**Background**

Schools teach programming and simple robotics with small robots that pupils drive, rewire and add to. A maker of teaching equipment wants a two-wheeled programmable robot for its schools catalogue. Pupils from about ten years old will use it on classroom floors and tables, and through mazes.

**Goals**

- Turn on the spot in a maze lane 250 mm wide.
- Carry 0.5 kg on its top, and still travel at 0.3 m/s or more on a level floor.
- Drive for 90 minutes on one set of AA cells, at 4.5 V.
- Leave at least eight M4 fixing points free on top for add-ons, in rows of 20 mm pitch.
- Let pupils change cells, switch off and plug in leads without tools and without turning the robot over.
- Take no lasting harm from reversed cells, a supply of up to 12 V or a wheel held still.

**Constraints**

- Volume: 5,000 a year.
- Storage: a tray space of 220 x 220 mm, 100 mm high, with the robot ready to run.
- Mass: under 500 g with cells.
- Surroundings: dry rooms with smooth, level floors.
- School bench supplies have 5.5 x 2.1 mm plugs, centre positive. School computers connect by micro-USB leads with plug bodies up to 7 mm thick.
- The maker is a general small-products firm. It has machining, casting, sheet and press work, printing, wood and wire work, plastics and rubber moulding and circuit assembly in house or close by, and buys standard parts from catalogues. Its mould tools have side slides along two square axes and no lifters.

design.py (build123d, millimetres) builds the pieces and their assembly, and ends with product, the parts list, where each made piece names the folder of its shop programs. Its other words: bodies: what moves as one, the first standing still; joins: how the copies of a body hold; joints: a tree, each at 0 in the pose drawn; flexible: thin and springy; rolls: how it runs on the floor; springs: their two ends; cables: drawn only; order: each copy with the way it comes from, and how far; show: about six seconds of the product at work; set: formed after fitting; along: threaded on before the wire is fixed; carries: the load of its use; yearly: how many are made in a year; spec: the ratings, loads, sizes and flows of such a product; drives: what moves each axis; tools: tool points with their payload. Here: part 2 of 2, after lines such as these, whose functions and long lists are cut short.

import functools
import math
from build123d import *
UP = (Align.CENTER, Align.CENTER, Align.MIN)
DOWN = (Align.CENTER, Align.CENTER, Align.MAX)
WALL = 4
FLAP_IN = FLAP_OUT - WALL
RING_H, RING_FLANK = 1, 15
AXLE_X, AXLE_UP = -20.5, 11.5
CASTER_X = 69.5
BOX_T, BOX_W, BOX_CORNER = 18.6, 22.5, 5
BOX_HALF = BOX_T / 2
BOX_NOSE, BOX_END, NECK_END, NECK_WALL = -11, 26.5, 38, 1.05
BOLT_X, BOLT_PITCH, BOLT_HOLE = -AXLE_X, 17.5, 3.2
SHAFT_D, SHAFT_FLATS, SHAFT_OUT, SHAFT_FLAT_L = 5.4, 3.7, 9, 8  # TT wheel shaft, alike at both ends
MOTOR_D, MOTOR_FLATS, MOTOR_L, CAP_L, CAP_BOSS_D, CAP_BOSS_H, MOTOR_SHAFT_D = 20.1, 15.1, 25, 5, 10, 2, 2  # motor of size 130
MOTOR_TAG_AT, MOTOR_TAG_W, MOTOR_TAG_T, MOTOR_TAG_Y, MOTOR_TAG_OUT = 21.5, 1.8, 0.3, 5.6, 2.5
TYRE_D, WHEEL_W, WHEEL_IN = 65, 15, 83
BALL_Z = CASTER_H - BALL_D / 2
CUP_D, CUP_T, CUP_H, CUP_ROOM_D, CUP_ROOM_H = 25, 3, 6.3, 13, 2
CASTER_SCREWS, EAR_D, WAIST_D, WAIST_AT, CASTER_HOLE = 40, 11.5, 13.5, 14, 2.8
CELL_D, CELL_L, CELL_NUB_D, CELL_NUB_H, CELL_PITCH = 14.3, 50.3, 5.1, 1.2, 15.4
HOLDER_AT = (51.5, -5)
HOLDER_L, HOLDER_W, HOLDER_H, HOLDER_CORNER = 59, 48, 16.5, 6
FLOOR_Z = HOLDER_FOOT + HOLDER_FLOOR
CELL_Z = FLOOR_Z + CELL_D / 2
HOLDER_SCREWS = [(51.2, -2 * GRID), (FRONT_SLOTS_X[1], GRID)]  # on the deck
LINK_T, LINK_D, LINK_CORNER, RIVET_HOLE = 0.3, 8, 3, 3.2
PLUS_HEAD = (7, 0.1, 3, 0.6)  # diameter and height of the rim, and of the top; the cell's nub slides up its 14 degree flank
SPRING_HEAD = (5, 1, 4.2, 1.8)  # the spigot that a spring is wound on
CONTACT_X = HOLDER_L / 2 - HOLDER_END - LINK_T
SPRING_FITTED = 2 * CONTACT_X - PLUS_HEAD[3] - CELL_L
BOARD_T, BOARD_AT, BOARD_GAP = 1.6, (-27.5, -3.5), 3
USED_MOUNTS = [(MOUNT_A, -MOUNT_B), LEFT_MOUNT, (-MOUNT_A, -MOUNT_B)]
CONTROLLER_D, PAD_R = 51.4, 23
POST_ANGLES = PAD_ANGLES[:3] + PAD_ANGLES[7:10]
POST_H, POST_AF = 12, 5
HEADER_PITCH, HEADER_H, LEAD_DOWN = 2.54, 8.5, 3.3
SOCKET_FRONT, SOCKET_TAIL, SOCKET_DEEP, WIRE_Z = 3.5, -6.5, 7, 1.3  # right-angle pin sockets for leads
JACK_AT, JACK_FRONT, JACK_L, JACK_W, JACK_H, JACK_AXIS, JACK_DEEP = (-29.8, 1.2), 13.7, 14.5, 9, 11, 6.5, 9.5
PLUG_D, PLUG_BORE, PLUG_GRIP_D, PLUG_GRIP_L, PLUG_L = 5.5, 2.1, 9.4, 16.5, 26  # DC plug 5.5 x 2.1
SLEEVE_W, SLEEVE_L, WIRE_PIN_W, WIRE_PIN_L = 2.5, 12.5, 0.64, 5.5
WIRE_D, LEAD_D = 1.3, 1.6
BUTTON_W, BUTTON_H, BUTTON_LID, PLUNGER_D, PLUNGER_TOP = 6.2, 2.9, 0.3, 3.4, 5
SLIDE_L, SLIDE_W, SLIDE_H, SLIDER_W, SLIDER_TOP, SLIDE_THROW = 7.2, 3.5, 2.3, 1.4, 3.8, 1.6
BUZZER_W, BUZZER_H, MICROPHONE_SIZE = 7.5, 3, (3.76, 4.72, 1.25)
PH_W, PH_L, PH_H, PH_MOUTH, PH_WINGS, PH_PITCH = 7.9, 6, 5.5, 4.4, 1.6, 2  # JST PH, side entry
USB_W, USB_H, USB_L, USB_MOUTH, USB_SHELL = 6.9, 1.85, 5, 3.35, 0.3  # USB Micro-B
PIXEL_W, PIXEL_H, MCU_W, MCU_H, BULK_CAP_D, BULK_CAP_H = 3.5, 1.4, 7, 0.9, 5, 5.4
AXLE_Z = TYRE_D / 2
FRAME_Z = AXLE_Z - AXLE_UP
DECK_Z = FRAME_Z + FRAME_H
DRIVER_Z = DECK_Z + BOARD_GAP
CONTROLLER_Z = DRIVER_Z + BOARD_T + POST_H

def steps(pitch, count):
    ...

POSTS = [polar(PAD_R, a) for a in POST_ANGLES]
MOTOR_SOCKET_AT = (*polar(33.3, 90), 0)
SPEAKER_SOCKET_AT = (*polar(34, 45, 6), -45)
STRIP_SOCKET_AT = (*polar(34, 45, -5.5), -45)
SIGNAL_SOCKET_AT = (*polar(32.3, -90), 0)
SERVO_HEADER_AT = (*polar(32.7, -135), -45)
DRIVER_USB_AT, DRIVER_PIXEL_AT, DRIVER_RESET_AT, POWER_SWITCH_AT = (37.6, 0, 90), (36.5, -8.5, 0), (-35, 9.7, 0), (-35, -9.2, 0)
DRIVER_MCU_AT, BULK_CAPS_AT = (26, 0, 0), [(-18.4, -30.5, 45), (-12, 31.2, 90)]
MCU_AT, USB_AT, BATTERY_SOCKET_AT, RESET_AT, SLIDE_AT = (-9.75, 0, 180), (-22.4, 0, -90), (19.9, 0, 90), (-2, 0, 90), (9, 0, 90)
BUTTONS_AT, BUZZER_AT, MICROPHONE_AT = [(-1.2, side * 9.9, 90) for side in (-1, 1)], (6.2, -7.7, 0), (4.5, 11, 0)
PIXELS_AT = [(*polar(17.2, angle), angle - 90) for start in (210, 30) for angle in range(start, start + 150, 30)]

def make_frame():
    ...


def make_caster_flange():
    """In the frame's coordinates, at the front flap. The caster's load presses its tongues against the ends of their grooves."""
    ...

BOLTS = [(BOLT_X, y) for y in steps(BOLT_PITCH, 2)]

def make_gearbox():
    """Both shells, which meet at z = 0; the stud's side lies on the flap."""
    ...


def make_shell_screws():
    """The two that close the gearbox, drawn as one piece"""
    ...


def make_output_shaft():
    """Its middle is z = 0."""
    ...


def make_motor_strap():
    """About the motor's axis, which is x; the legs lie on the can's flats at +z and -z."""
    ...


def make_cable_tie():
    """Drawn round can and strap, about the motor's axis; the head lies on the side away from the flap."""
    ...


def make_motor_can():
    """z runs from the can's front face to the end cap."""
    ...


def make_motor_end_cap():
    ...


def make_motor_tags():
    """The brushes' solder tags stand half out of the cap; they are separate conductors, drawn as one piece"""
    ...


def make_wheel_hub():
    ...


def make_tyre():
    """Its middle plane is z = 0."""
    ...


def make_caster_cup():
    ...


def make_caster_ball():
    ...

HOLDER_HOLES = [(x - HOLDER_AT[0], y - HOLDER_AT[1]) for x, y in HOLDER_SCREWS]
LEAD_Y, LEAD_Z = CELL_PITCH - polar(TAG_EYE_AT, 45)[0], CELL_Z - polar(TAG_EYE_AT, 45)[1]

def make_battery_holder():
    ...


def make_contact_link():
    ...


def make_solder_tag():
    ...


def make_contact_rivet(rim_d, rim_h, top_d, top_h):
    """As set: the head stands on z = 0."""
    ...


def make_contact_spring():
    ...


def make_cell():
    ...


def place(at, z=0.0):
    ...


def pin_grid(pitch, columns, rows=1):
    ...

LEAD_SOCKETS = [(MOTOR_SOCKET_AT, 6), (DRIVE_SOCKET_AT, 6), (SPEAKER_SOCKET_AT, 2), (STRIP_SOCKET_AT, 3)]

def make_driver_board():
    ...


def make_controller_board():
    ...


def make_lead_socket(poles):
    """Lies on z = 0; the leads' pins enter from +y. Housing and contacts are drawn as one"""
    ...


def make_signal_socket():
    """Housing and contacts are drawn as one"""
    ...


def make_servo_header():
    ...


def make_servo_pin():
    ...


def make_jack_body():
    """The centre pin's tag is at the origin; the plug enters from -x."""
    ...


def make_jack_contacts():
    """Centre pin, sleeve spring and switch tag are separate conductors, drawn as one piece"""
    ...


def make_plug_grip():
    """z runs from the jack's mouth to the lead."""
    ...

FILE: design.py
def make_plug_barrel():
    """Its inner contact is plus and its sleeve minus; the insulator between them is left out"""
    with BuildPart() as barrel:
        Cylinder(PLUG_D / 2, JACK_DEEP, align=DOWN)
        chamfer(barrel.edges().group_by(Axis.Z)[0], 0.4)
        Hole(PLUG_BORE / 2)
    return barrel.part


def make_pin_sleeve():
    """Lies along +y, from the lead socket's front."""
    with BuildPart() as sleeve:
        with BuildSketch(Plane.XZ):
            Rectangle(SLEEVE_W, SLEEVE_W)
            Rectangle(WIRE_PIN_W, WIRE_PIN_W, mode=Mode.SUBTRACT)
        extrude(amount=-SLEEVE_L)
        with Locations((0, SLEEVE_L, 0)):
            Box(WIRE_D + 0.3, 2, WIRE_D + 0.3, mode=Mode.SUBTRACT)
        with Locations((0, SLEEVE_L / 3, SLEEVE_W / 2)):
            Box(1.4, 3, 0.6, mode=Mode.SUBTRACT)  # window of the latch
    return sleeve.part


def make_wire_pin():
    with BuildPart() as pin:
        with BuildSketch(Plane.XZ.offset(WIRE_PIN_L)):
            Rectangle(WIRE_PIN_W, WIRE_PIN_W)
        extrude(amount=-WIRE_PIN_L - SLEEVE_L + 1)
    return pin.part


def make_button_body():
    with BuildPart() as body:
        with BuildSketch():
            RectangleRounded(BUTTON_W, BUTTON_W, 0.3)
        extrude(amount=BUTTON_H)
        with Locations((0, 0, BUTTON_H)):
            Hole(PLUNGER_D / 2 + 0.5, 1)
            with Locations(pin_grid(BUTTON_W - 1.8, 2, 2)):
                Cylinder(0.5, 2 * BUTTON_LID, align=UP)
    return body.part


def make_button_lid():
    with BuildPart() as lid:
        with BuildSketch(Plane.XY.offset(BUTTON_H)):
            RectangleRounded(BUTTON_W, BUTTON_W, 0.3)
            Circle(PLUNGER_D / 2 + 0.1, mode=Mode.SUBTRACT)
            with Locations(pin_grid(BUTTON_W - 1.8, 2, 2)):
                Circle(0.5, mode=Mode.SUBTRACT)
        extrude(amount=BUTTON_LID)
    return lid.part


def make_button_plunger():
    with BuildPart() as plunger:
        with Locations((0, 0, BUTTON_H)):
            Cylinder(PLUNGER_D / 2 + 0.4, 0.6, align=DOWN)
            Cylinder(PLUNGER_D / 2, PLUNGER_TOP - BUTTON_H, align=UP)
        fillet(plunger.edges().group_by(Axis.Z)[-1], 0.4)
    return plunger.part


def make_switch_case():
    with BuildPart() as case:
        Box(SLIDE_L, SLIDE_W, SLIDE_H, align=UP)
        fillet(case.edges().filter_by(Axis.X).group_by(Axis.Z)[-1], 0.3)
        with Locations((0, 0, SLIDE_H)):
            Box(SLIDER_W + SLIDE_THROW, SLIDER_W + 0.1, 1, align=DOWN, mode=Mode.SUBTRACT)
        with GridLocations(2.5, SLIDE_W, 3, 2):
            Box(0.6, 2.6, 0.2, align=UP)
    return case.part


def make_switch_slider():
    with BuildPart() as slider:
        with Locations((SLIDE_THROW / 2, 0, SLIDE_H - 1)):
            Box(SLIDER_W, SLIDER_W, SLIDER_TOP - SLIDE_H + 1, align=UP)
        chamfer(slider.edges().group_by(Axis.Z)[-1], 0.2)
    return slider.part


def make_buzzer():
    with BuildPart() as buzzer:
        Box(BUZZER_W, BUZZER_W, BUZZER_H, align=UP)
        chamfer(buzzer.edges().filter_by(Axis.Z), 1.1)
        fillet(buzzer.edges().group_by(Axis.Z)[-1], 0.3)
        with Locations((0, -BUZZER_W / 2, BUZZER_H - 1)):
            Box(2.5, 4, 0.6, mode=Mode.SUBTRACT)  # sound port
    return buzzer.part


def make_microphone():
    with BuildPart() as microphone:
        Box(*MICROPHONE_SIZE, align=UP)
        fillet(microphone.edges().filter_by(Axis.Z), 0.3)
        with Locations((0, -0.8, MICROPHONE_SIZE[2])):
            Hole(0.4, 0.8)
    return microphone.part


def make_battery_socket():
    """The plug enters from -y. Housing and pins are drawn as one"""
    from_mouth = (Align.CENTER, Align.MIN, Align.MIN)
    with BuildPart() as socket:
        with Locations((0, -PH_MOUTH, 0)):
            Box(PH_W, PH_L + PH_WINGS, PH_H, align=from_mouth)
        with Locations((0, PH_L - PH_MOUTH, 0)):
            Box(PH_W - 2, PH_WINGS, PH_H, align=from_mouth, mode=Mode.SUBTRACT)
        with Locations((0, -PH_MOUTH, 1)):
            Box(PH_W - 2, PH_L - 1.2, PH_H - 1.8, align=from_mouth, mode=Mode.SUBTRACT)
            Box(1.3, PH_L - 2, PH_H, align=from_mouth, mode=Mode.SUBTRACT)  # way for the plug's key
        with Locations([(x, PH_L - PH_MOUTH, PH_H) for x in steps(PH_W - 3.4, 2)]):
            Box(0.8, 6, 1.6, mode=Mode.SUBTRACT)
        with Locations([(x, 1.2 - PH_MOUTH, PH_H / 2) for x in steps(PH_PITCH, 2)]):
            Box(0.5, PH_L - 2, 0.5, align=from_mouth)
    return socket.part


def make_usb_socket():
    """The plug enters from -y."""
    mouth = Plane.XZ.offset(USB_MOUTH)
    with BuildPart() as socket:
        with BuildSketch(mouth) as way:
            with Locations((0, USB_SHELL + USB_H / 2)):
                Rectangle(USB_W, USB_H)
            chamfer(way.vertices().group_by(Axis.Y)[0], 0.75)
        extrude(offset(way.sketch, USB_SHELL, mode=Mode.PRIVATE), -USB_L)
        extrude(way.sketch, 1.5 - USB_L, mode=Mode.SUBTRACT)
        with Locations((0, 0.8 - USB_MOUTH, USB_H - 0.3)):
            Box(5, USB_L - 2, 0.6, align=(Align.CENTER, Align.MIN, Align.CENTER))  # tongue
        with Locations([(x, 1.8 - USB_MOUTH, USB_H + 2 * USB_SHELL) for x in steps(4.3, 2)]):
            Box(0.7, 1.2, USB_SHELL, align=DOWN, mode=Mode.SUBTRACT)  # windows for the plug's latches
    return socket.part


def make_colour_led():
    with BuildPart() as led:
        Box(PIXEL_W, PIXEL_W, PIXEL_H, align=UP)
        with Locations((0, 0, PIXEL_H)):
            Cone(PIXEL_W / 3, PIXEL_W / 2 - 0.3, 0.3, align=DOWN, mode=Mode.SUBTRACT)
    return led.part


def make_microcontroller():
    with BuildPart() as chip:
        Box(MCU_W, MCU_W, MCU_H, align=UP)
    return chip.part


def make_bulk_capacitor():
    with BuildPart() as capacitor:
        Box(BULK_CAP_D + 0.3, BULK_CAP_D + 0.3, 0.8, align=UP)
        chamfer(capacitor.edges().filter_by(Axis.Z).group_by(Axis.X)[0], 1)
        Cylinder(BULK_CAP_D / 2, BULK_CAP_H, align=UP)
        fillet(capacitor.edges().group_by(Axis.Z)[-1], 0.4)
    return capacitor.part


# ---------------------------------------------------------------- fasteners

def make_pan_screw(d, length, head_d, head_h):
    with BuildPart() as screw:
        Cylinder(head_d / 2, head_h, align=UP)
        fillet(screw.edges().group_by(Axis.Z)[-1], 0.55 * head_h)
        Cylinder(d / 2, length, align=DOWN)
        chamfer(screw.edges().group_by(Axis.Z)[0], 0.12 * d)
        with BuildSketch(Plane.XY.offset(head_h)):
            Rectangle(0.6 * head_d, 0.16 * head_d)
            Rectangle(0.16 * head_d, 0.6 * head_d)
        extrude(amount=-0.55 * head_h, mode=Mode.SUBTRACT)
    return screw.part


def make_holder_screw():
    with BuildPart() as screw:
        Cone(1.5, 3.36, 1.86, align=DOWN)
        Cylinder(1.5, 10, align=DOWN)
        chamfer(screw.edges().group_by(Axis.Z)[0], 0.3)
        with BuildSketch():
            RegularPolygon(1, 6, major_radius=False)
        extrude(amount=-1.3, mode=Mode.SUBTRACT)
    return screw.part


def make_hexagon(d, across, high):
    """A nut or a tapped post."""
    with BuildPart() as nut:
        Cylinder(0.59 * across, high, align=UP)
        chamfer(nut.edges().filter_by(GeomType.CIRCLE), 0.08 * across)
        with BuildSketch():
            RegularPolygon(across / 2, 6, major_radius=False)
        extrude(amount=high, mode=Mode.INTERSECT)
        Hole(d / 2)
    return nut.part


def make_spacer(high):
    with BuildPart() as spacer:
        Cylinder(3, high, align=UP)
        Hole(BOLT_HOLE / 2)
    return spacer.part


# ---------------------------------------------------------------- places

FLIP = Rot(180, 0, 0)
SIDES = {"right": -1, "left": 1}
GEARBOXES = [Location((AXLE_X, side * (FLAP_IN - BOX_T), AXLE_Z), (-90 * side, 0, 0)) for side in SIDES.values()]
JOINT_FACES = [box * Pos(0, 0, BOX_HALF) for box in GEARBOXES]
ALONG_MOTOR = Plane.YZ.location
MOTORS = [face * Pos(BOX_END, 0, 0) * ALONG_MOTOR for face in JOINT_FACES]
WHEELS = [box * Pos(0, 0, BOX_T + WHEEL_IN - FLAP_IN) for box in GEARBOXES]
CASTERS = [Pos(x, 0, FRAME_Z) * FLIP for x in (CASTER_X, -CASTER_X)]
HOLDER = Pos(*HOLDER_AT, DECK_Z)
DRIVER = Pos(*BOARD_AT, DRIVER_Z)
ON_DRIVER = DRIVER * Pos(0, 0, BOARD_T)
CONTROLLER = Pos(*BOARD_AT, CONTROLLER_Z)
ON_CONTROLLER = CONTROLLER * Pos(0, 0, BOARD_T)
JACK = ON_DRIVER * place(JACK_AT)
BUTTONS = [ON_DRIVER * place(DRIVER_RESET_AT), *(ON_CONTROLLER * place(at) for at in BUTTONS_AT)]
SWITCHES = [ON_DRIVER * place(POWER_SWITCH_AT), ON_CONTROLLER * place(SLIDE_AT)]
PLUG = JACK * Location((-JACK_FRONT, 0, JACK_AXIS), (0, -90, 0))
WIRE_PINS = [ON_DRIVER * place(MOTOR_SOCKET_AT) * Pos(HEADER_PITCH * k, SOCKET_FRONT, WIRE_Z) for k in (-2.5, -1.5, 1.5, 2.5)]


def contact(end, y):
    """On the inner face of a link or tag at the holder's front (1) or rear (-1); z points at the cell."""
    return HOLDER * Plane(origin=(end * CONTACT_X, y, CELL_Z), x_dir=(0, 1, 0), z_dir=(-end, 0, 0)).location


MINUS_ENDS = [(1, -CELL_PITCH), (-1, 0), (1, CELL_PITCH)]
PLUS_ENDS = [(-end, y) for end, y in MINUS_ENDS]

if __name__ == "__main__":
    frame, flange, tie = make_frame(), make_caster_flange(), make_cable_tie()
    gearbox, output, can, cap, motor_tags, strap = make_gearbox(), make_output_shaft(), make_motor_can(), make_motor_end_cap(), make_motor_tags(), make_motor_strap()
    hub, tyre, cup, ball = make_wheel_hub(), make_tyre(), make_caster_cup(), make_caster_ball()
    link, tag, spring, cell = make_contact_link(), make_solder_tag(), make_contact_spring(), make_cell()
    rivet, spring_rivet = make_contact_rivet(*PLUS_HEAD), make_contact_rivet(*SPRING_HEAD)
    shell_screws, motor_screw, caster_screw = make_shell_screws(), make_pan_screw(3, 25, 5.6, 2.4), make_pan_screw(2.5, 10, 5, 2.1)
    board_screw, post_screw, holder_screw = make_pan_screw(3, 12, 5.6, 2.4), make_pan_screw(3, 6, 5.6, 2.4), make_holder_screw()
    nut, small_nut, post, spacer = make_hexagon(3, 5.5, 2.4), make_hexagon(2.5, 5, 2), make_hexagon(3, POST_AF, POST_H), make_spacer(BOARD_GAP)
    six_way, sleeve, wire_pin = make_lead_socket(6), make_pin_sleeve(), make_wire_pin()
    button, button_lid, plunger, switch, slider = make_button_body(), make_button_lid(), make_button_plunger(), make_switch_case(), make_switch_slider()
    servo_pin, usb, led, chip, capacitor = make_servo_pin(), make_usb_socket(), make_colour_led(), make_microcontroller(), make_bulk_capacitor()
    under_deck = Pos(0, 0, DECK_Z - WALL) * FLIP

    assembly = Compound(children=[
        Pos(0, 0, FRAME_Z) * frame,  # Frame-1
        *[Location((0, 0, FRAME_Z), turn) * flange for turn in (0, 180)],  # Caster flange
        *[face * gearbox for face in JOINT_FACES],  # Gearbox
        *[face * FLIP * shell_screws for face in JOINT_FACES],  # Shell screws
        *[face * output for face in JOINT_FACES],  # Output shaft
        *[motor * can for motor in MOTORS],  # Motor can
        *[motor * cap for motor in MOTORS],  # Motor end cap
        *[motor * motor_tags for motor in MOTORS],  # Motor tags
        *[face * strap for face in JOINT_FACES],  # Motor strap
        *[face * tie for face in JOINT_FACES],  # Cable tie
        *[box * Pos(x, y, BOX_T + WALL) * motor_screw for box in GEARBOXES for x, y in BOLTS],  # Motor screw
        *[box * Pos(x, y, 0) * FLIP * nut for box in GEARBOXES for x, y in BOLTS],  # Motor nut
        *[wheel * hub for wheel in WHEELS],  # Wheel hub
        *[wheel * Pos(0, 0, WHEEL_W / 2) * tyre for wheel in WHEELS],  # Tyre
        *[caster * cup for caster in CASTERS],  # Caster cup
        *[caster * Pos(0, 0, BALL_Z) * ball for caster in CASTERS],  # Caster ball
        *[caster * Pos(0, y, CUP_T) * caster_screw for caster in CASTERS for y in steps(CASTER_SCREWS, 2)],  # Caster screw
        *[caster * Pos(0, y, -WALL) * FLIP * small_nut for caster in CASTERS for y in steps(CASTER_SCREWS, 2)],  # Caster nut
        HOLDER * make_battery_holder(),  # Battery holder-1
        *[contact(end, end * CELL_PITCH / 2) * Pos(0, 0, -LINK_T) * link for end in (1, -1)],  # Contact link
        *[contact(end, -end * CELL_PITCH) * Location((0, 0, -LINK_T), turn) * tag for end, turn in ((1, 45), (-1, -135))],  # Solder tag
        *[contact(*at) * rivet for at in PLUS_ENDS],  # Contact rivet
        *[contact(*at) * spring_rivet for at in MINUS_ENDS[1:]],  # Spring rivet
        contact(*MINUS_ENDS[0]) * make_contact_rivet(*SPRING_HEAD),  # Black rivet-1
        *[contact(*at) * spring for at in MINUS_ENDS],  # Contact spring
        *[contact(*at) * Pos(0, 0, SPRING_FITTED) * cell for at in MINUS_ENDS],  # Cell
        *[HOLDER * Pos(x, y, FLOOR_Z) * holder_screw for x, y in HOLDER_HOLES],  # Holder screw
        *[Pos(x, y, 0) * under_deck * Rot(0, 0, turn) * nut for (x, y), turn in zip(HOLDER_SCREWS, (90, 0))],  # Holder nut
        DRIVER * make_driver_board(),  # Driver board-1
        *[DRIVER * Pos(x, y, -BOARD_GAP) * spacer for x, y in USED_MOUNTS[:2]],  # Board spacer
        DRIVER * Pos(*USED_MOUNTS[2], RING_H - BOARD_GAP) * make_spacer(BOARD_GAP - RING_H),  # Short spacer-1
        *[ON_DRIVER * Pos(x, y, 0) * board_screw for x, y in USED_MOUNTS],  # Board screw
        *[Pos(*BOARD_AT, 0) * Pos(x, y, 0) * under_deck * nut for x, y in USED_MOUNTS],  # Board nut
        *[ON_DRIVER * place(at) * six_way for at, poles in LEAD_SOCKETS[:2]],  # Six-way socket
        ON_DRIVER * place(SPEAKER_SOCKET_AT) * make_lead_socket(2),  # Two-way socket-1
        ON_DRIVER * place(STRIP_SOCKET_AT) * make_lead_socket(3),  # Three-way socket-1
        ON_DRIVER * place(SIGNAL_SOCKET_AT) * make_signal_socket(),  # Signal socket-1
        ON_DRIVER * place(SERVO_HEADER_AT) * make_servo_header(),  # Servo header-1
        *[ON_DRIVER * place(SERVO_HEADER_AT) * Pos(x, y, -LEAD_DOWN) * servo_pin for x, y in pin_grid(HEADER_PITCH, 4, 3)],  # Servo pin
        JACK * make_jack_body(),  # Jack body-1
        JACK * make_jack_contacts(),  # Jack contacts-1
        PLUG * make_plug_grip(),  # Plug grip-1
        PLUG * make_plug_barrel(),  # Plug barrel-1
        *[at * sleeve for at in WIRE_PINS],  # Pin sleeve
        *[at * wire_pin for at in WIRE_PINS],  # Wire pin
        *[ON_DRIVER * Rot(0, 0, a) * Pos(PAD_R, 0, 0) * post for a in POST_ANGLES],  # Post
        *[at * Pos(x, y, 0) * turn * post_screw for at, turn in ((DRIVER, FLIP), (ON_CONTROLLER, Rot())) for x, y in POSTS],  # Post screw
        CONTROLLER * make_controller_board(),  # Controller board-1
        *[at * button for at in BUTTONS],  # Button body
        *[at * button_lid for at in BUTTONS],  # Button lid
        *[at * plunger for at in BUTTONS],  # Button plunger
        *[at * switch for at in SWITCHES],  # Switch case
        *[at * slider for at in SWITCHES],  # Switch slider
        *[at * usb for at in (ON_DRIVER * place(DRIVER_USB_AT), ON_CONTROLLER * place(USB_AT))],  # USB socket
        *[at * chip for at in (ON_DRIVER * place(DRIVER_MCU_AT), ON_CONTROLLER * place(MCU_AT))],  # Microcontroller
        *[at * led for at in (ON_DRIVER * place(DRIVER_PIXEL_AT), *(ON_CONTROLLER * place(at) for at in PIXELS_AT))],  # Colour LED
        *[ON_DRIVER * place(at) * capacitor for at in BULK_CAPS_AT],  # Bulk capacitor
        ON_CONTROLLER * place(BUZZER_AT) * make_buzzer(),  # Buzzer-1
        ON_CONTROLLER * place(MICROPHONE_AT) * make_microphone(),  # Microphone-1
        ON_CONTROLLER * place(BATTERY_SOCKET_AT) * make_battery_socket(),  # Battery socket-1
    ])


# ---------------------------------------------------------------- wiring

def spot(location, x=0.0, y=0.0, z=0.0):
    return (location * Pos(x, y, z)).position


def wire(diameter, colour, start, route, end):
    """start and end are (point, direction); between them the wire follows the route's points."""
    points = [Vector(start[0]), *map(Vector, route), Vector(end[0])]
    ways = [Vector(start[1]), *((b - a).normalized() + (c - b).normalized() for a, b, c in zip(points, points[1:], points[2:])), Vector(end[1])]
    return {"d": diameter, "finish": colour, "through": [["frame", [round(v, 2) for v in p], [round(v, 3) for v in w.normalized()]] for p, w in zip(points, ways)]}


def twin(route, side, diameter):
    """One core of a pair. A route's rows are x, y, height over the deck, and the way from the pair's middle to its first core."""
    return [Vector(x, y, DECK_Z + z) + Vector(way).normalized() * (side * (diameter + 0.05) / 2) for x, y, z, way in route]


def tag_end(k, side):
    return spot(MOTORS[k], side * MOTOR_TAG_Y, -MOTOR_FLATS / 2 - MOTOR_TAG_OUT, MOTOR_TAG_AT), (0, 1 - 2 * k, 0)


def pin_end(k):
    return spot(WIRE_PINS[k], y=SLEEVE_L - 1), (0, -1, 0)


X, Y, Z = (1, 0, 0), (0, 1, 0), (0, 0, 1)
RIGHT_ROUTE = [(37, -46, -22, Z), (48, -27, -15, Z), (45, 0, -12, Z), (27, 27, -11, Z), (9, 38, -10.5, (1, 1, 2)), (1, 43, -6, (2, 1, 0.5)), (0, 45.5, 0, X), (-3, 49.5, 6.5, (1, 0.3, 0.6)), (-11, 54, 8.5, (0.3, 1, 0.3)), (-18.5, 52.5, 6.3, (-1, 1, 0))]
LEFT_ROUTE = [(22, 45, -23, Z), (5, 41, -17, Z), (-14, 31, -13, Z), (-29, 25, -11, (-1, -1, 2)), (-36, 29, -6, (-1, 0, 0)), (-36, 36, 0, (-1, 0, 0)), (-32, 44, 2.2, (-1, 1, 0)), (-23, 49, 2.6, (-0.5, 1, 0)), (-17, 56, 4.5, (-1, 0, 0.3)), (-23, 62, 8.5, (0, -1, 0.3)), (-30.5, 56, 6.7, X)]
LEAD_ROUTE = [(6, -0.5, 1.3, Y), (-3, 1, -2.5, Y), (-13, 0, -6.5, Y), (-38, -14, -8.5, Y), (-62, -5, -17, Y), (-77.5, -2, -22.5, Y), (-92, -2.3, -21, Y), (-102.5, -2.3, -10, Y), (-104, -2.3, 2, Y), (-102, -2.3, 9, Y)]
LEAD_OUT = HOLDER_AT[0] - HOLDER_L / 2 - 1


def cell_lead(side):
    """The plus lead (1) leaves the rear tag; the minus lead (-1) comes from the front tag, along the holder's floor."""
    y, z = HOLDER_AT[1] + side * LEAD_Y, DECK_Z + LEAD_Z
    start = (HOLDER_AT[0] - side * (CONTACT_X + (LINK_T if side > 0 else 0)), y, z)
    inside = [] if side > 0 else [(HOLDER_AT[0], y, z), (LEAD_OUT + 4, y, z)]
    ahead = [(LEAD_OUT, y, z), (14, y - side * 2 if side > 0 else y + 4.5, DECK_Z + 1.7)]
    return wire(LEAD_D, "black plastic", (start, (-1, 0, 0)), inside + ahead + twin(LEAD_ROUTE, side, LEAD_D), (spot(PLUG, 0, side * LEAD_D / 2, PLUG_L), X))


# ---------------------------------------------------------------- product

def named(piece, *numbers):
    return [f"{piece}-{n}" for n in numbers]


def pair(piece, k):
    return named(piece, 2 * k - 1, 2 * k)


def put(copies, way=None, travel=30):
    return {"put": copies if isinstance(copies, list) else [copies], **({"from": list(way), "travel": travel} if way else {})}


def tapped(d, pitch, high):
    return [{"male": False, "d": d, "pitch": pitch, "from": [0, 0, 0], "to": [0, 0, high]}]


def moulded(folder, material, finish):
    return {"folder": folder, "material": material, "finish": finish}


def bought(name, material, finish, grams):
    return {"bought": name, "material": material, "finish": finish, "grams": grams}


def lead_socket(poles):
    return bought(f"pin header, female 1x{poles}, 2.54 mm pitch, right-angle, 3 A", "pbt, with tinned brass contacts", "black plastic", round(0.1 * poles, 2))


GEARMOTOR = "TT gearmotor 48:1, double shaft, brushed DC motor 130, 3 to 6 V; at 4.5 V 185 rpm, stalls at 0.06 N m and 1.2 A"
JACK_NAME, PLUG_NAME = "DC power jack DC-005, 5.5 x 2.1, right-angle, through-hole, 24 V 5 A", "DC barrel plug 5.5 x 2.1, moulded on its lead, 5 A"
PIN_NAME, HEADER_NAME = "crimp pin 0.64 in a 2.54 mm sleeve, 3 A", "pin header 3x4, 2.54 mm pitch, straight"
BUTTON_NAME, SWITCH_NAME = "surface-mount key 6.2 x 6.2 x 5, 12 V 50 mA", "surface-mount slider 7.2 x 3.5, two positions, 6 V 0.3 A"
RIVET_NAME = "semi-tubular rivet 3 x 3, pan head 5 x 1.8, brass"
NYLON = {"material": "nylon", "finish": "black plastic"}
BELOW, REAR = (0, 0, -1), (-1, 0, 0)
bodies = {"frame": ["Frame-1"]}
joints, drives, joins, order = [], [], [], [put("Frame-1"), put(named("Caster flange", 1, 2), BELOW, 20)]

for k, (name, side) in enumerate(SIDES.items(), 1):
    wheel = f"{name} wheel"
    bodies[wheel] = [f"Output shaft-{k}", f"Wheel hub-{k}", f"Tyre-{k}"]
    joints.append({"name": wheel, "type": "hinge", "on": "frame", "moves": wheel, "at": list(spot(JOINT_FACES[k - 1])), "axis": list(Y)})
    drives.append({"joint": wheel, "by": [f"Gearbox-{k}", f"Output shaft-{k}"], "rated": 0.02, "peak": 0.06, "speed": 1110, "brake": False})
    joins += [[f"Cable tie-{k}", f"Motor can-{k}", "tie"], [f"Wheel hub-{k}", f"Output shaft-{k}", "press"], [f"Tyre-{k}", f"Wheel hub-{k}", "press"]]
    gearmotor = [f"{part}-{k}" for part in ("Gearbox", "Output shaft", "Motor can", "Motor end cap", "Motor tags", "Motor strap", "Shell screws")]
    order += [{"group": f"{name} gearmotor", "steps": [put(gearmotor), {"put": [f"Cable tie-{k}"], "in_place": "tied"}]},
              {"put": [f"@{name} gearmotor"], "path": [[0, -side * (SHAFT_OUT + 4), 0], [0, 0, -45]]},
              put(pair("Motor screw", k), (0, side, 0)), put(pair("Motor nut", k), (0, -side, 0), 10)]

for k, (name, caster) in enumerate(zip(("front ball", "rear ball"), CASTERS), 1):
    bodies[name] = [f"Caster ball-{k}"]
    joints.append({"name": name, "type": "ball", "on": "frame", "moves": name, "at": list(spot(caster, z=BALL_Z)), "axis": list(Y), "slack": True})
    joins += [[f"Caster flange-{k}", "Frame-1", "glue"], [f"Caster ball-{k}", f"Caster cup-{k}", "snap"]]
    order += [put(f"Caster cup-{k}", BELOW), put(pair("Caster screw", k), BELOW), {"put": pair("Caster nut", k), "path": [[0, 0, 6], [(2 * k - 3) * 25, 0, 0], [0, 0, -50]]}, put(f"Caster ball-{k}", BELOW)]

SERVO_PINS = named("Servo pin", *range(1, 13))
BUTTON_UNITS = [[f"Button {part}-{k}" for part in ("body", "lid", "plunger")] for k in (1, 2, 3)]
SWITCH_UNITS = [[f"Switch {part}-{k}" for part in ("case", "slider")] for k in (1, 2)]
DRIVER_PARTS = [[copy] for copy in ("Microcontroller-1", "Colour LED-1", "USB socket-1", *named("Bulk capacitor", 1, 2))]
DRIVER_PARTS += [BUTTON_UNITS[0], SWITCH_UNITS[0], ["Signal socket-1"], [*SERVO_PINS, "Servo header-1"], ["Jack contacts-1", "Jack body-1"]]
DRIVER_PARTS += [[copy] for copy in (*named("Six-way socket", 1, 2), "Two-way socket-1", "Three-way socket-1")]
CONTROLLER_PARTS = [[copy] for copy in ("Microcontroller-2", *named("Colour LED", *range(2, 2 + len(PIXELS_AT))), "Microphone-1", "Buzzer-1", "USB socket-2", "Battery socket-1")]
CONTROLLER_PARTS += [*BUTTON_UNITS[1:], SWITCH_UNITS[1]]
FRONT_RIVETS, REAR_RIVETS = ["Black rivet-1", "Contact rivet-2", "Spring rivet-2"], ["Contact rivet-1", "Spring rivet-1", "Contact rivet-3"]
joins += [[part[0], "Driver board-1", "solder"] for part in DRIVER_PARTS] + [[part[0], "Controller board-1", "solder"] for part in CONTROLLER_PARTS]
joins += [[pin, "Driver board-1", "solder"] for pin in SERVO_PINS[1:]] + [[pin, "Servo header-1", "press"] for pin in SERVO_PINS]
joins += [[rivet, "Battery holder-1", "stake"] for rivet in FRONT_RIVETS + REAR_RIVETS]
joins += [[f"Contact spring-{k}", rivet, "press"] for k, rivet in enumerate(["Black rivet-1", *named("Spring rivet", 1, 2)], 1)]
joins += [[cell, "Battery holder-1", "snap"] for cell in named("Cell", 1, 2, 3)]
joins += [["Plug barrel-1", "Jack contacts-1", "press"]]  # sprung contacts hold the plug, which a hand pulls out again
joins += [[pin, "Six-way socket-1", "press"] for pin in named("Wire pin", 1, 2, 3, 4)]  # and so with the motor wires
order += [{"group": "holder", "steps": [put("Battery holder-1"), put(named("Contact link", 1, 2) + named("Solder tag", 1, 2), Z, 20), put(FRONT_RIVETS, REAR, 10), put(REAR_RIVETS, X, 10),
                                        put(named("Contact spring", 1, 3), REAR, 8), put("Contact spring-2", X, 8)]},
          put("@holder", Z), put(named("Holder screw", 1, 2), Z), put(named("Holder nut", 1, 2), BELOW, 60),
          {"group": "controller", "steps": [put("Controller board-1"), *(put(part, Z, 15) for part in CONTROLLER_PARTS)]},
          {"group": "boards", "steps": [put("Driver board-1"), *(put(part, Z, 15) for part in DRIVER_PARTS), put(named("Post", *range(1, 7)), Z, 15), put(named("Post screw", *range(1, 7)), BELOW, 15),
                                        put("@controller", Z, 15), put(named("Post screw", *range(7, 13)), Z, 15)]},
          put(named("Board spacer", 1, 2) + ["Short spacer-1"], Z, 10), put("@boards", Z), put(named("Board screw", 1, 2, 3), Z), put(named("Board nut", 1, 2), BELOW, 60), {"put": ["Board nut-3"], "path": [[0, 0, -8], [20, 0, 0], [0, 0, -50]]},
          # The wire pins are pushed in by hand
          *(put([f"Wire pin-{k}", f"Pin sleeve-{k}"], Y, 10) for k in range(1, 5))]
for k, (name, side) in enumerate(SIDES.items(), 1):
    order += [{"group": f"{name} wheel", "steps": [put(f"Wheel hub-{k}"), put(f"Tyre-{k}", (0, side, 0), 20)]}, put(f"@{name} wheel", (0, side, 0), 20)]
# The middle cell goes in first and comes out last, as its fins bend into the outer bays
order += [put("Cell-2", Z), put(named("Cell", 1, 3), Z), put(["Plug barrel-1", "Plug grip-1"], REAR, 15)]

product = {
    "name": "Octagonal two-wheel robot",
    "yearly": 5000,
    "pieces": {
        "Frame": moulded("frame", "ABS", "#12cde6 plastic"),
        "Caster flange": moulded("caster_flange", "ABS", "#12cde6 plastic"),
        "Wheel hub": moulded("wheel_hub", "ABS", "white plastic"),
        "Tyre": moulded("tyre", "rubber NR", "black rubber"),
        "Caster cup": moulded("caster_cup", "PA6", "white plastic"),
        "Battery holder": moulded("battery_holder", "PP", "black plastic"),
        "Contact link": {"folder": "contact_link", "material": "steel DC01", "finish": "nickel"},
        "Contact spring": {"folder": "contact_spring", "material": "spring steel", "finish": "nickel"},
        "Driver board": {"folder": "driver_board", "material": "FR4", "finish": "#0f8a55 plastic"},
        "Controller board": {"folder": "controller_board", "material": "FR4", "finish": "#2a2a2e plastic"},
        "Gearbox": bought(GEARMOTOR, "abs", "#f0d820 plastic", 11.5),  # with its gears; the whole unit weighs 30.5 g
        "Output shaft": bought(GEARMOTOR, "pa66", "white plastic", 1.3),
        "Motor can": bought(GEARMOTOR, "steel", "zinc steel", 15.5),
        "Motor end cap": bought(GEARMOTOR, "nylon", "black plastic", 1),
        "Motor tags": bought(GEARMOTOR, "phosphor bronze", "copper", 0.05),
        "Motor strap": bought(GEARMOTOR, "pvc", "clear", 0.45),
        "Shell screws": bought(GEARMOTOR, "steel", "zinc steel", 0.7),
        "Cable tie": {**bought("cable tie 2.5 x 100, nylon, 80 N", "pa66", "natural white nylon", 0.3), "flexible": True},
        "Motor screw": {"bought": "ISO7045 M3x25"},  # tightened to 0.15 N m, which the ABS bears; its polyamide locking patch is not drawn
        "Motor nut": {"bought": "ISO4032 M3"},
        "Caster ball": {"bought": "BALL 16", "finish": "chrome"},
        "Caster screw": {"bought": "ISO7045 M2.5x10", **NYLON},
        "Caster nut": {"bought": "ISO4032 M2.5", **NYLON},
        "Solder tag": bought("solder tag M3, wide ring, straight", "brass", "tin", 0.14),
        "Contact rivet": {**bought("semi-tubular rivet 3 x 3, truss head 7 x 0.6, brass", "brass", "nickel", 0.24), "set": True},
        "Spring rivet": {**bought(RIVET_NAME, "brass", "nickel", 0.4), "set": True},
        "Black rivet": {**bought(RIVET_NAME + ", black nickel", "brass", "blackened steel", 0.4), "set": True},
        "Cell": {"bought": "CELL AA", "finish": "#1468dc paint", "grams": 23},
        "Holder screw": {"bought": "ISO10642 M3x10"},
        "Holder nut": {"bought": "ISO4032 M3", **NYLON},
        "Board spacer": bought("round spacer M3 x 3, bore 3.2, outside 6, nylon", "pa6", "black plastic", 0.07),
        "Short spacer": bought("round spacer M3 x 2, bore 3.2, outside 6, nylon", "pa6", "black plastic", 0.05),
        "Board screw": {"bought": "ISO7045 M3x12", **NYLON},
        "Board nut": {"bought": "ISO4032 M3", **NYLON},
        "Six-way socket": lead_socket(6),
        "Three-way socket": lead_socket(3),
        "Two-way socket": lead_socket(2),
        "Signal socket": bought("pin header, female 3x8, 2.54 mm pitch, 8.5 mm high", "pbt, with tinned brass contacts", "black plastic", 1.9),
        "Servo header": bought(HEADER_NAME, "pbt", "black plastic", 0.3),
        "Servo pin": bought(HEADER_NAME, "brass", "tin", 0.04),
        "Jack body": bought(JACK_NAME, "pbt", "black plastic", 1.2),
        "Jack contacts": bought(JACK_NAME, "brass", "nickel", 0.4),
        "Button body": bought(BUTTON_NAME, "pa66", "black plastic", 0.14),
        "Button lid": bought(BUTTON_NAME, "stainless steel", "nickel", 0.06),
        "Button plunger": bought(BUTTON_NAME, "pa66", "black plastic", 0.03),
        "Switch case": bought(SWITCH_NAME, "steel", "nickel", 0.16),
        "Switch slider": bought(SWITCH_NAME, "pa66", "black plastic", 0.01),
        "Buzzer": bought("surface-mount magnetic buzzer 7.5 x 7.5 x 3, 16 ohm, 3.6 V", "lcp", "#737e8c plastic", 0.35),
        "USB socket": bought("USB Micro-B receptacle, surface-mount", "stainless steel", "nickel", 0.25),
        "Microcontroller": bought("ATSAMD21G18A in QFN-48, 48 MHz, 3.3 V", "epoxy", "#303032 plastic", 0.14),
        "Colour LED": bought("SK6812MINI colour LED 3.5 x 3.5, 5 V 60 mA", "ppa", "white plastic", 0.04),
        "Bulk capacitor": bought("surface-mount electrolytic capacitor 47 uF 16 V, 5 x 5.4", "aluminium", "aluminium", 0.2),
        "Microphone": bought("MEMS microphone MP45DT02, 3.3 V", "brass", "gold", 0.05),
        "Battery socket": bought("JST PH socket, 2 poles, side entry, surface-mount, 2 A", "pa66, with tinned brass pins", "black plastic", 0.3),
        "Plug grip": bought(PLUG_NAME, "pvc", "black plastic", 2),
        "Plug barrel": bought(PLUG_NAME, "brass", "nickel", 1.2),
        "Pin sleeve": bought(PIN_NAME, "pbt", "black plastic", 0.1),
        "Wire pin": bought(PIN_NAME, "brass", "tin", 0.06),
        "Post": {**bought("hexagon standoff M3 x 12, female-female, 5 across flats, brass", "brass", "brass", 1.5), "threads": tapped(3, 0.5, POST_H)},
        "Post screw": {"bought": "ISO7045 M3x6", "finish": "nickel"},
    },
    "bodies": bodies,
    "joins": joins,
    "joints": joints,
    "drives": drives,
    "springs": [{"copy": f"Contact spring-{k}", "from": ["frame", list(spot(contact(*at)))], "to": ["frame", list(spot(contact(*at), z=SPRING_FITTED))]} for k, at in enumerate(MINUS_ENDS, 1)],
    "rolls": {"along": list(X), "wheels": [["right wheel", "Tyre-1"], ["left wheel", "Tyre-2"]]},
    "tools": [{"on": "Frame-1", "at": [0, 0, DECK_Z], "payload_kg": 0.5}],
    "carries": [{"on": ["Frame-1"], "newtons": 5}],
    # Rails: 4.5 V from three AA cells, by the black twin lead and the plug to the driver's jack: 0.5 A in a run, and 2.2 A from new cells with both motors
    #   stalled and all LEDs lit (3.3 A from a stiff supply). Fuse F1 (holds 2 A, trips at 3.5) and transistors Q1 and Q2 cut everything,
    #   the drives included: at the slide switch SW1, on reversed cells, or over 5.7 V.
    #   3.3 V, 0.6 A from U4 on the driver; 4.2 V, 0.9 A up the 30 degree post to the controller's own regulator.
    # Motors: 1.2 A each when stalled, from two H-bridges of 4 A MOSFETs (Q4 to Q15) that U1's timer TCC0 pulses.
    #   U1 reads each motor's current over a 0.05 ohm resistor, and after 1 s above 0.8 A stops that motor for 10 s.
    #   Left motor: poles 1 and 2 of the motor socket; right motor: poles 5 and 6.
    # Sensors and buttons sit on the controller, which commands the driver by I2C through two posts. No brakes or encoders.
    "cables": [cell_lead(1), cell_lead(-1),
               wire(WIRE_D, "red plastic", tag_end(0, 1), twin(RIGHT_ROUTE, 1, WIRE_D), pin_end(2)),
               wire(WIRE_D, "black plastic", tag_end(0, -1), twin(RIGHT_ROUTE, -1, WIRE_D), pin_end(3)),
               wire(WIRE_D, "black plastic", tag_end(1, -1), twin(LEFT_ROUTE, 1, WIRE_D), pin_end(1)),
               wire(WIRE_D, "red plastic", tag_end(1, 1), twin(LEFT_ROUTE, -1, WIRE_D), pin_end(0))],
    "order": order,
    "show": [{"move": {"roll": 250}, "seconds": 2}, {"move": {"right wheel": 360, "left wheel": -360}, "seconds": 2}, {"move": {"roll": 0}, "seconds": 2}],
    "spec": {"grams": 425, "volts": 4.5, "size": [None, 196, None]},  # the mass is an estimate, added up from the parts
}
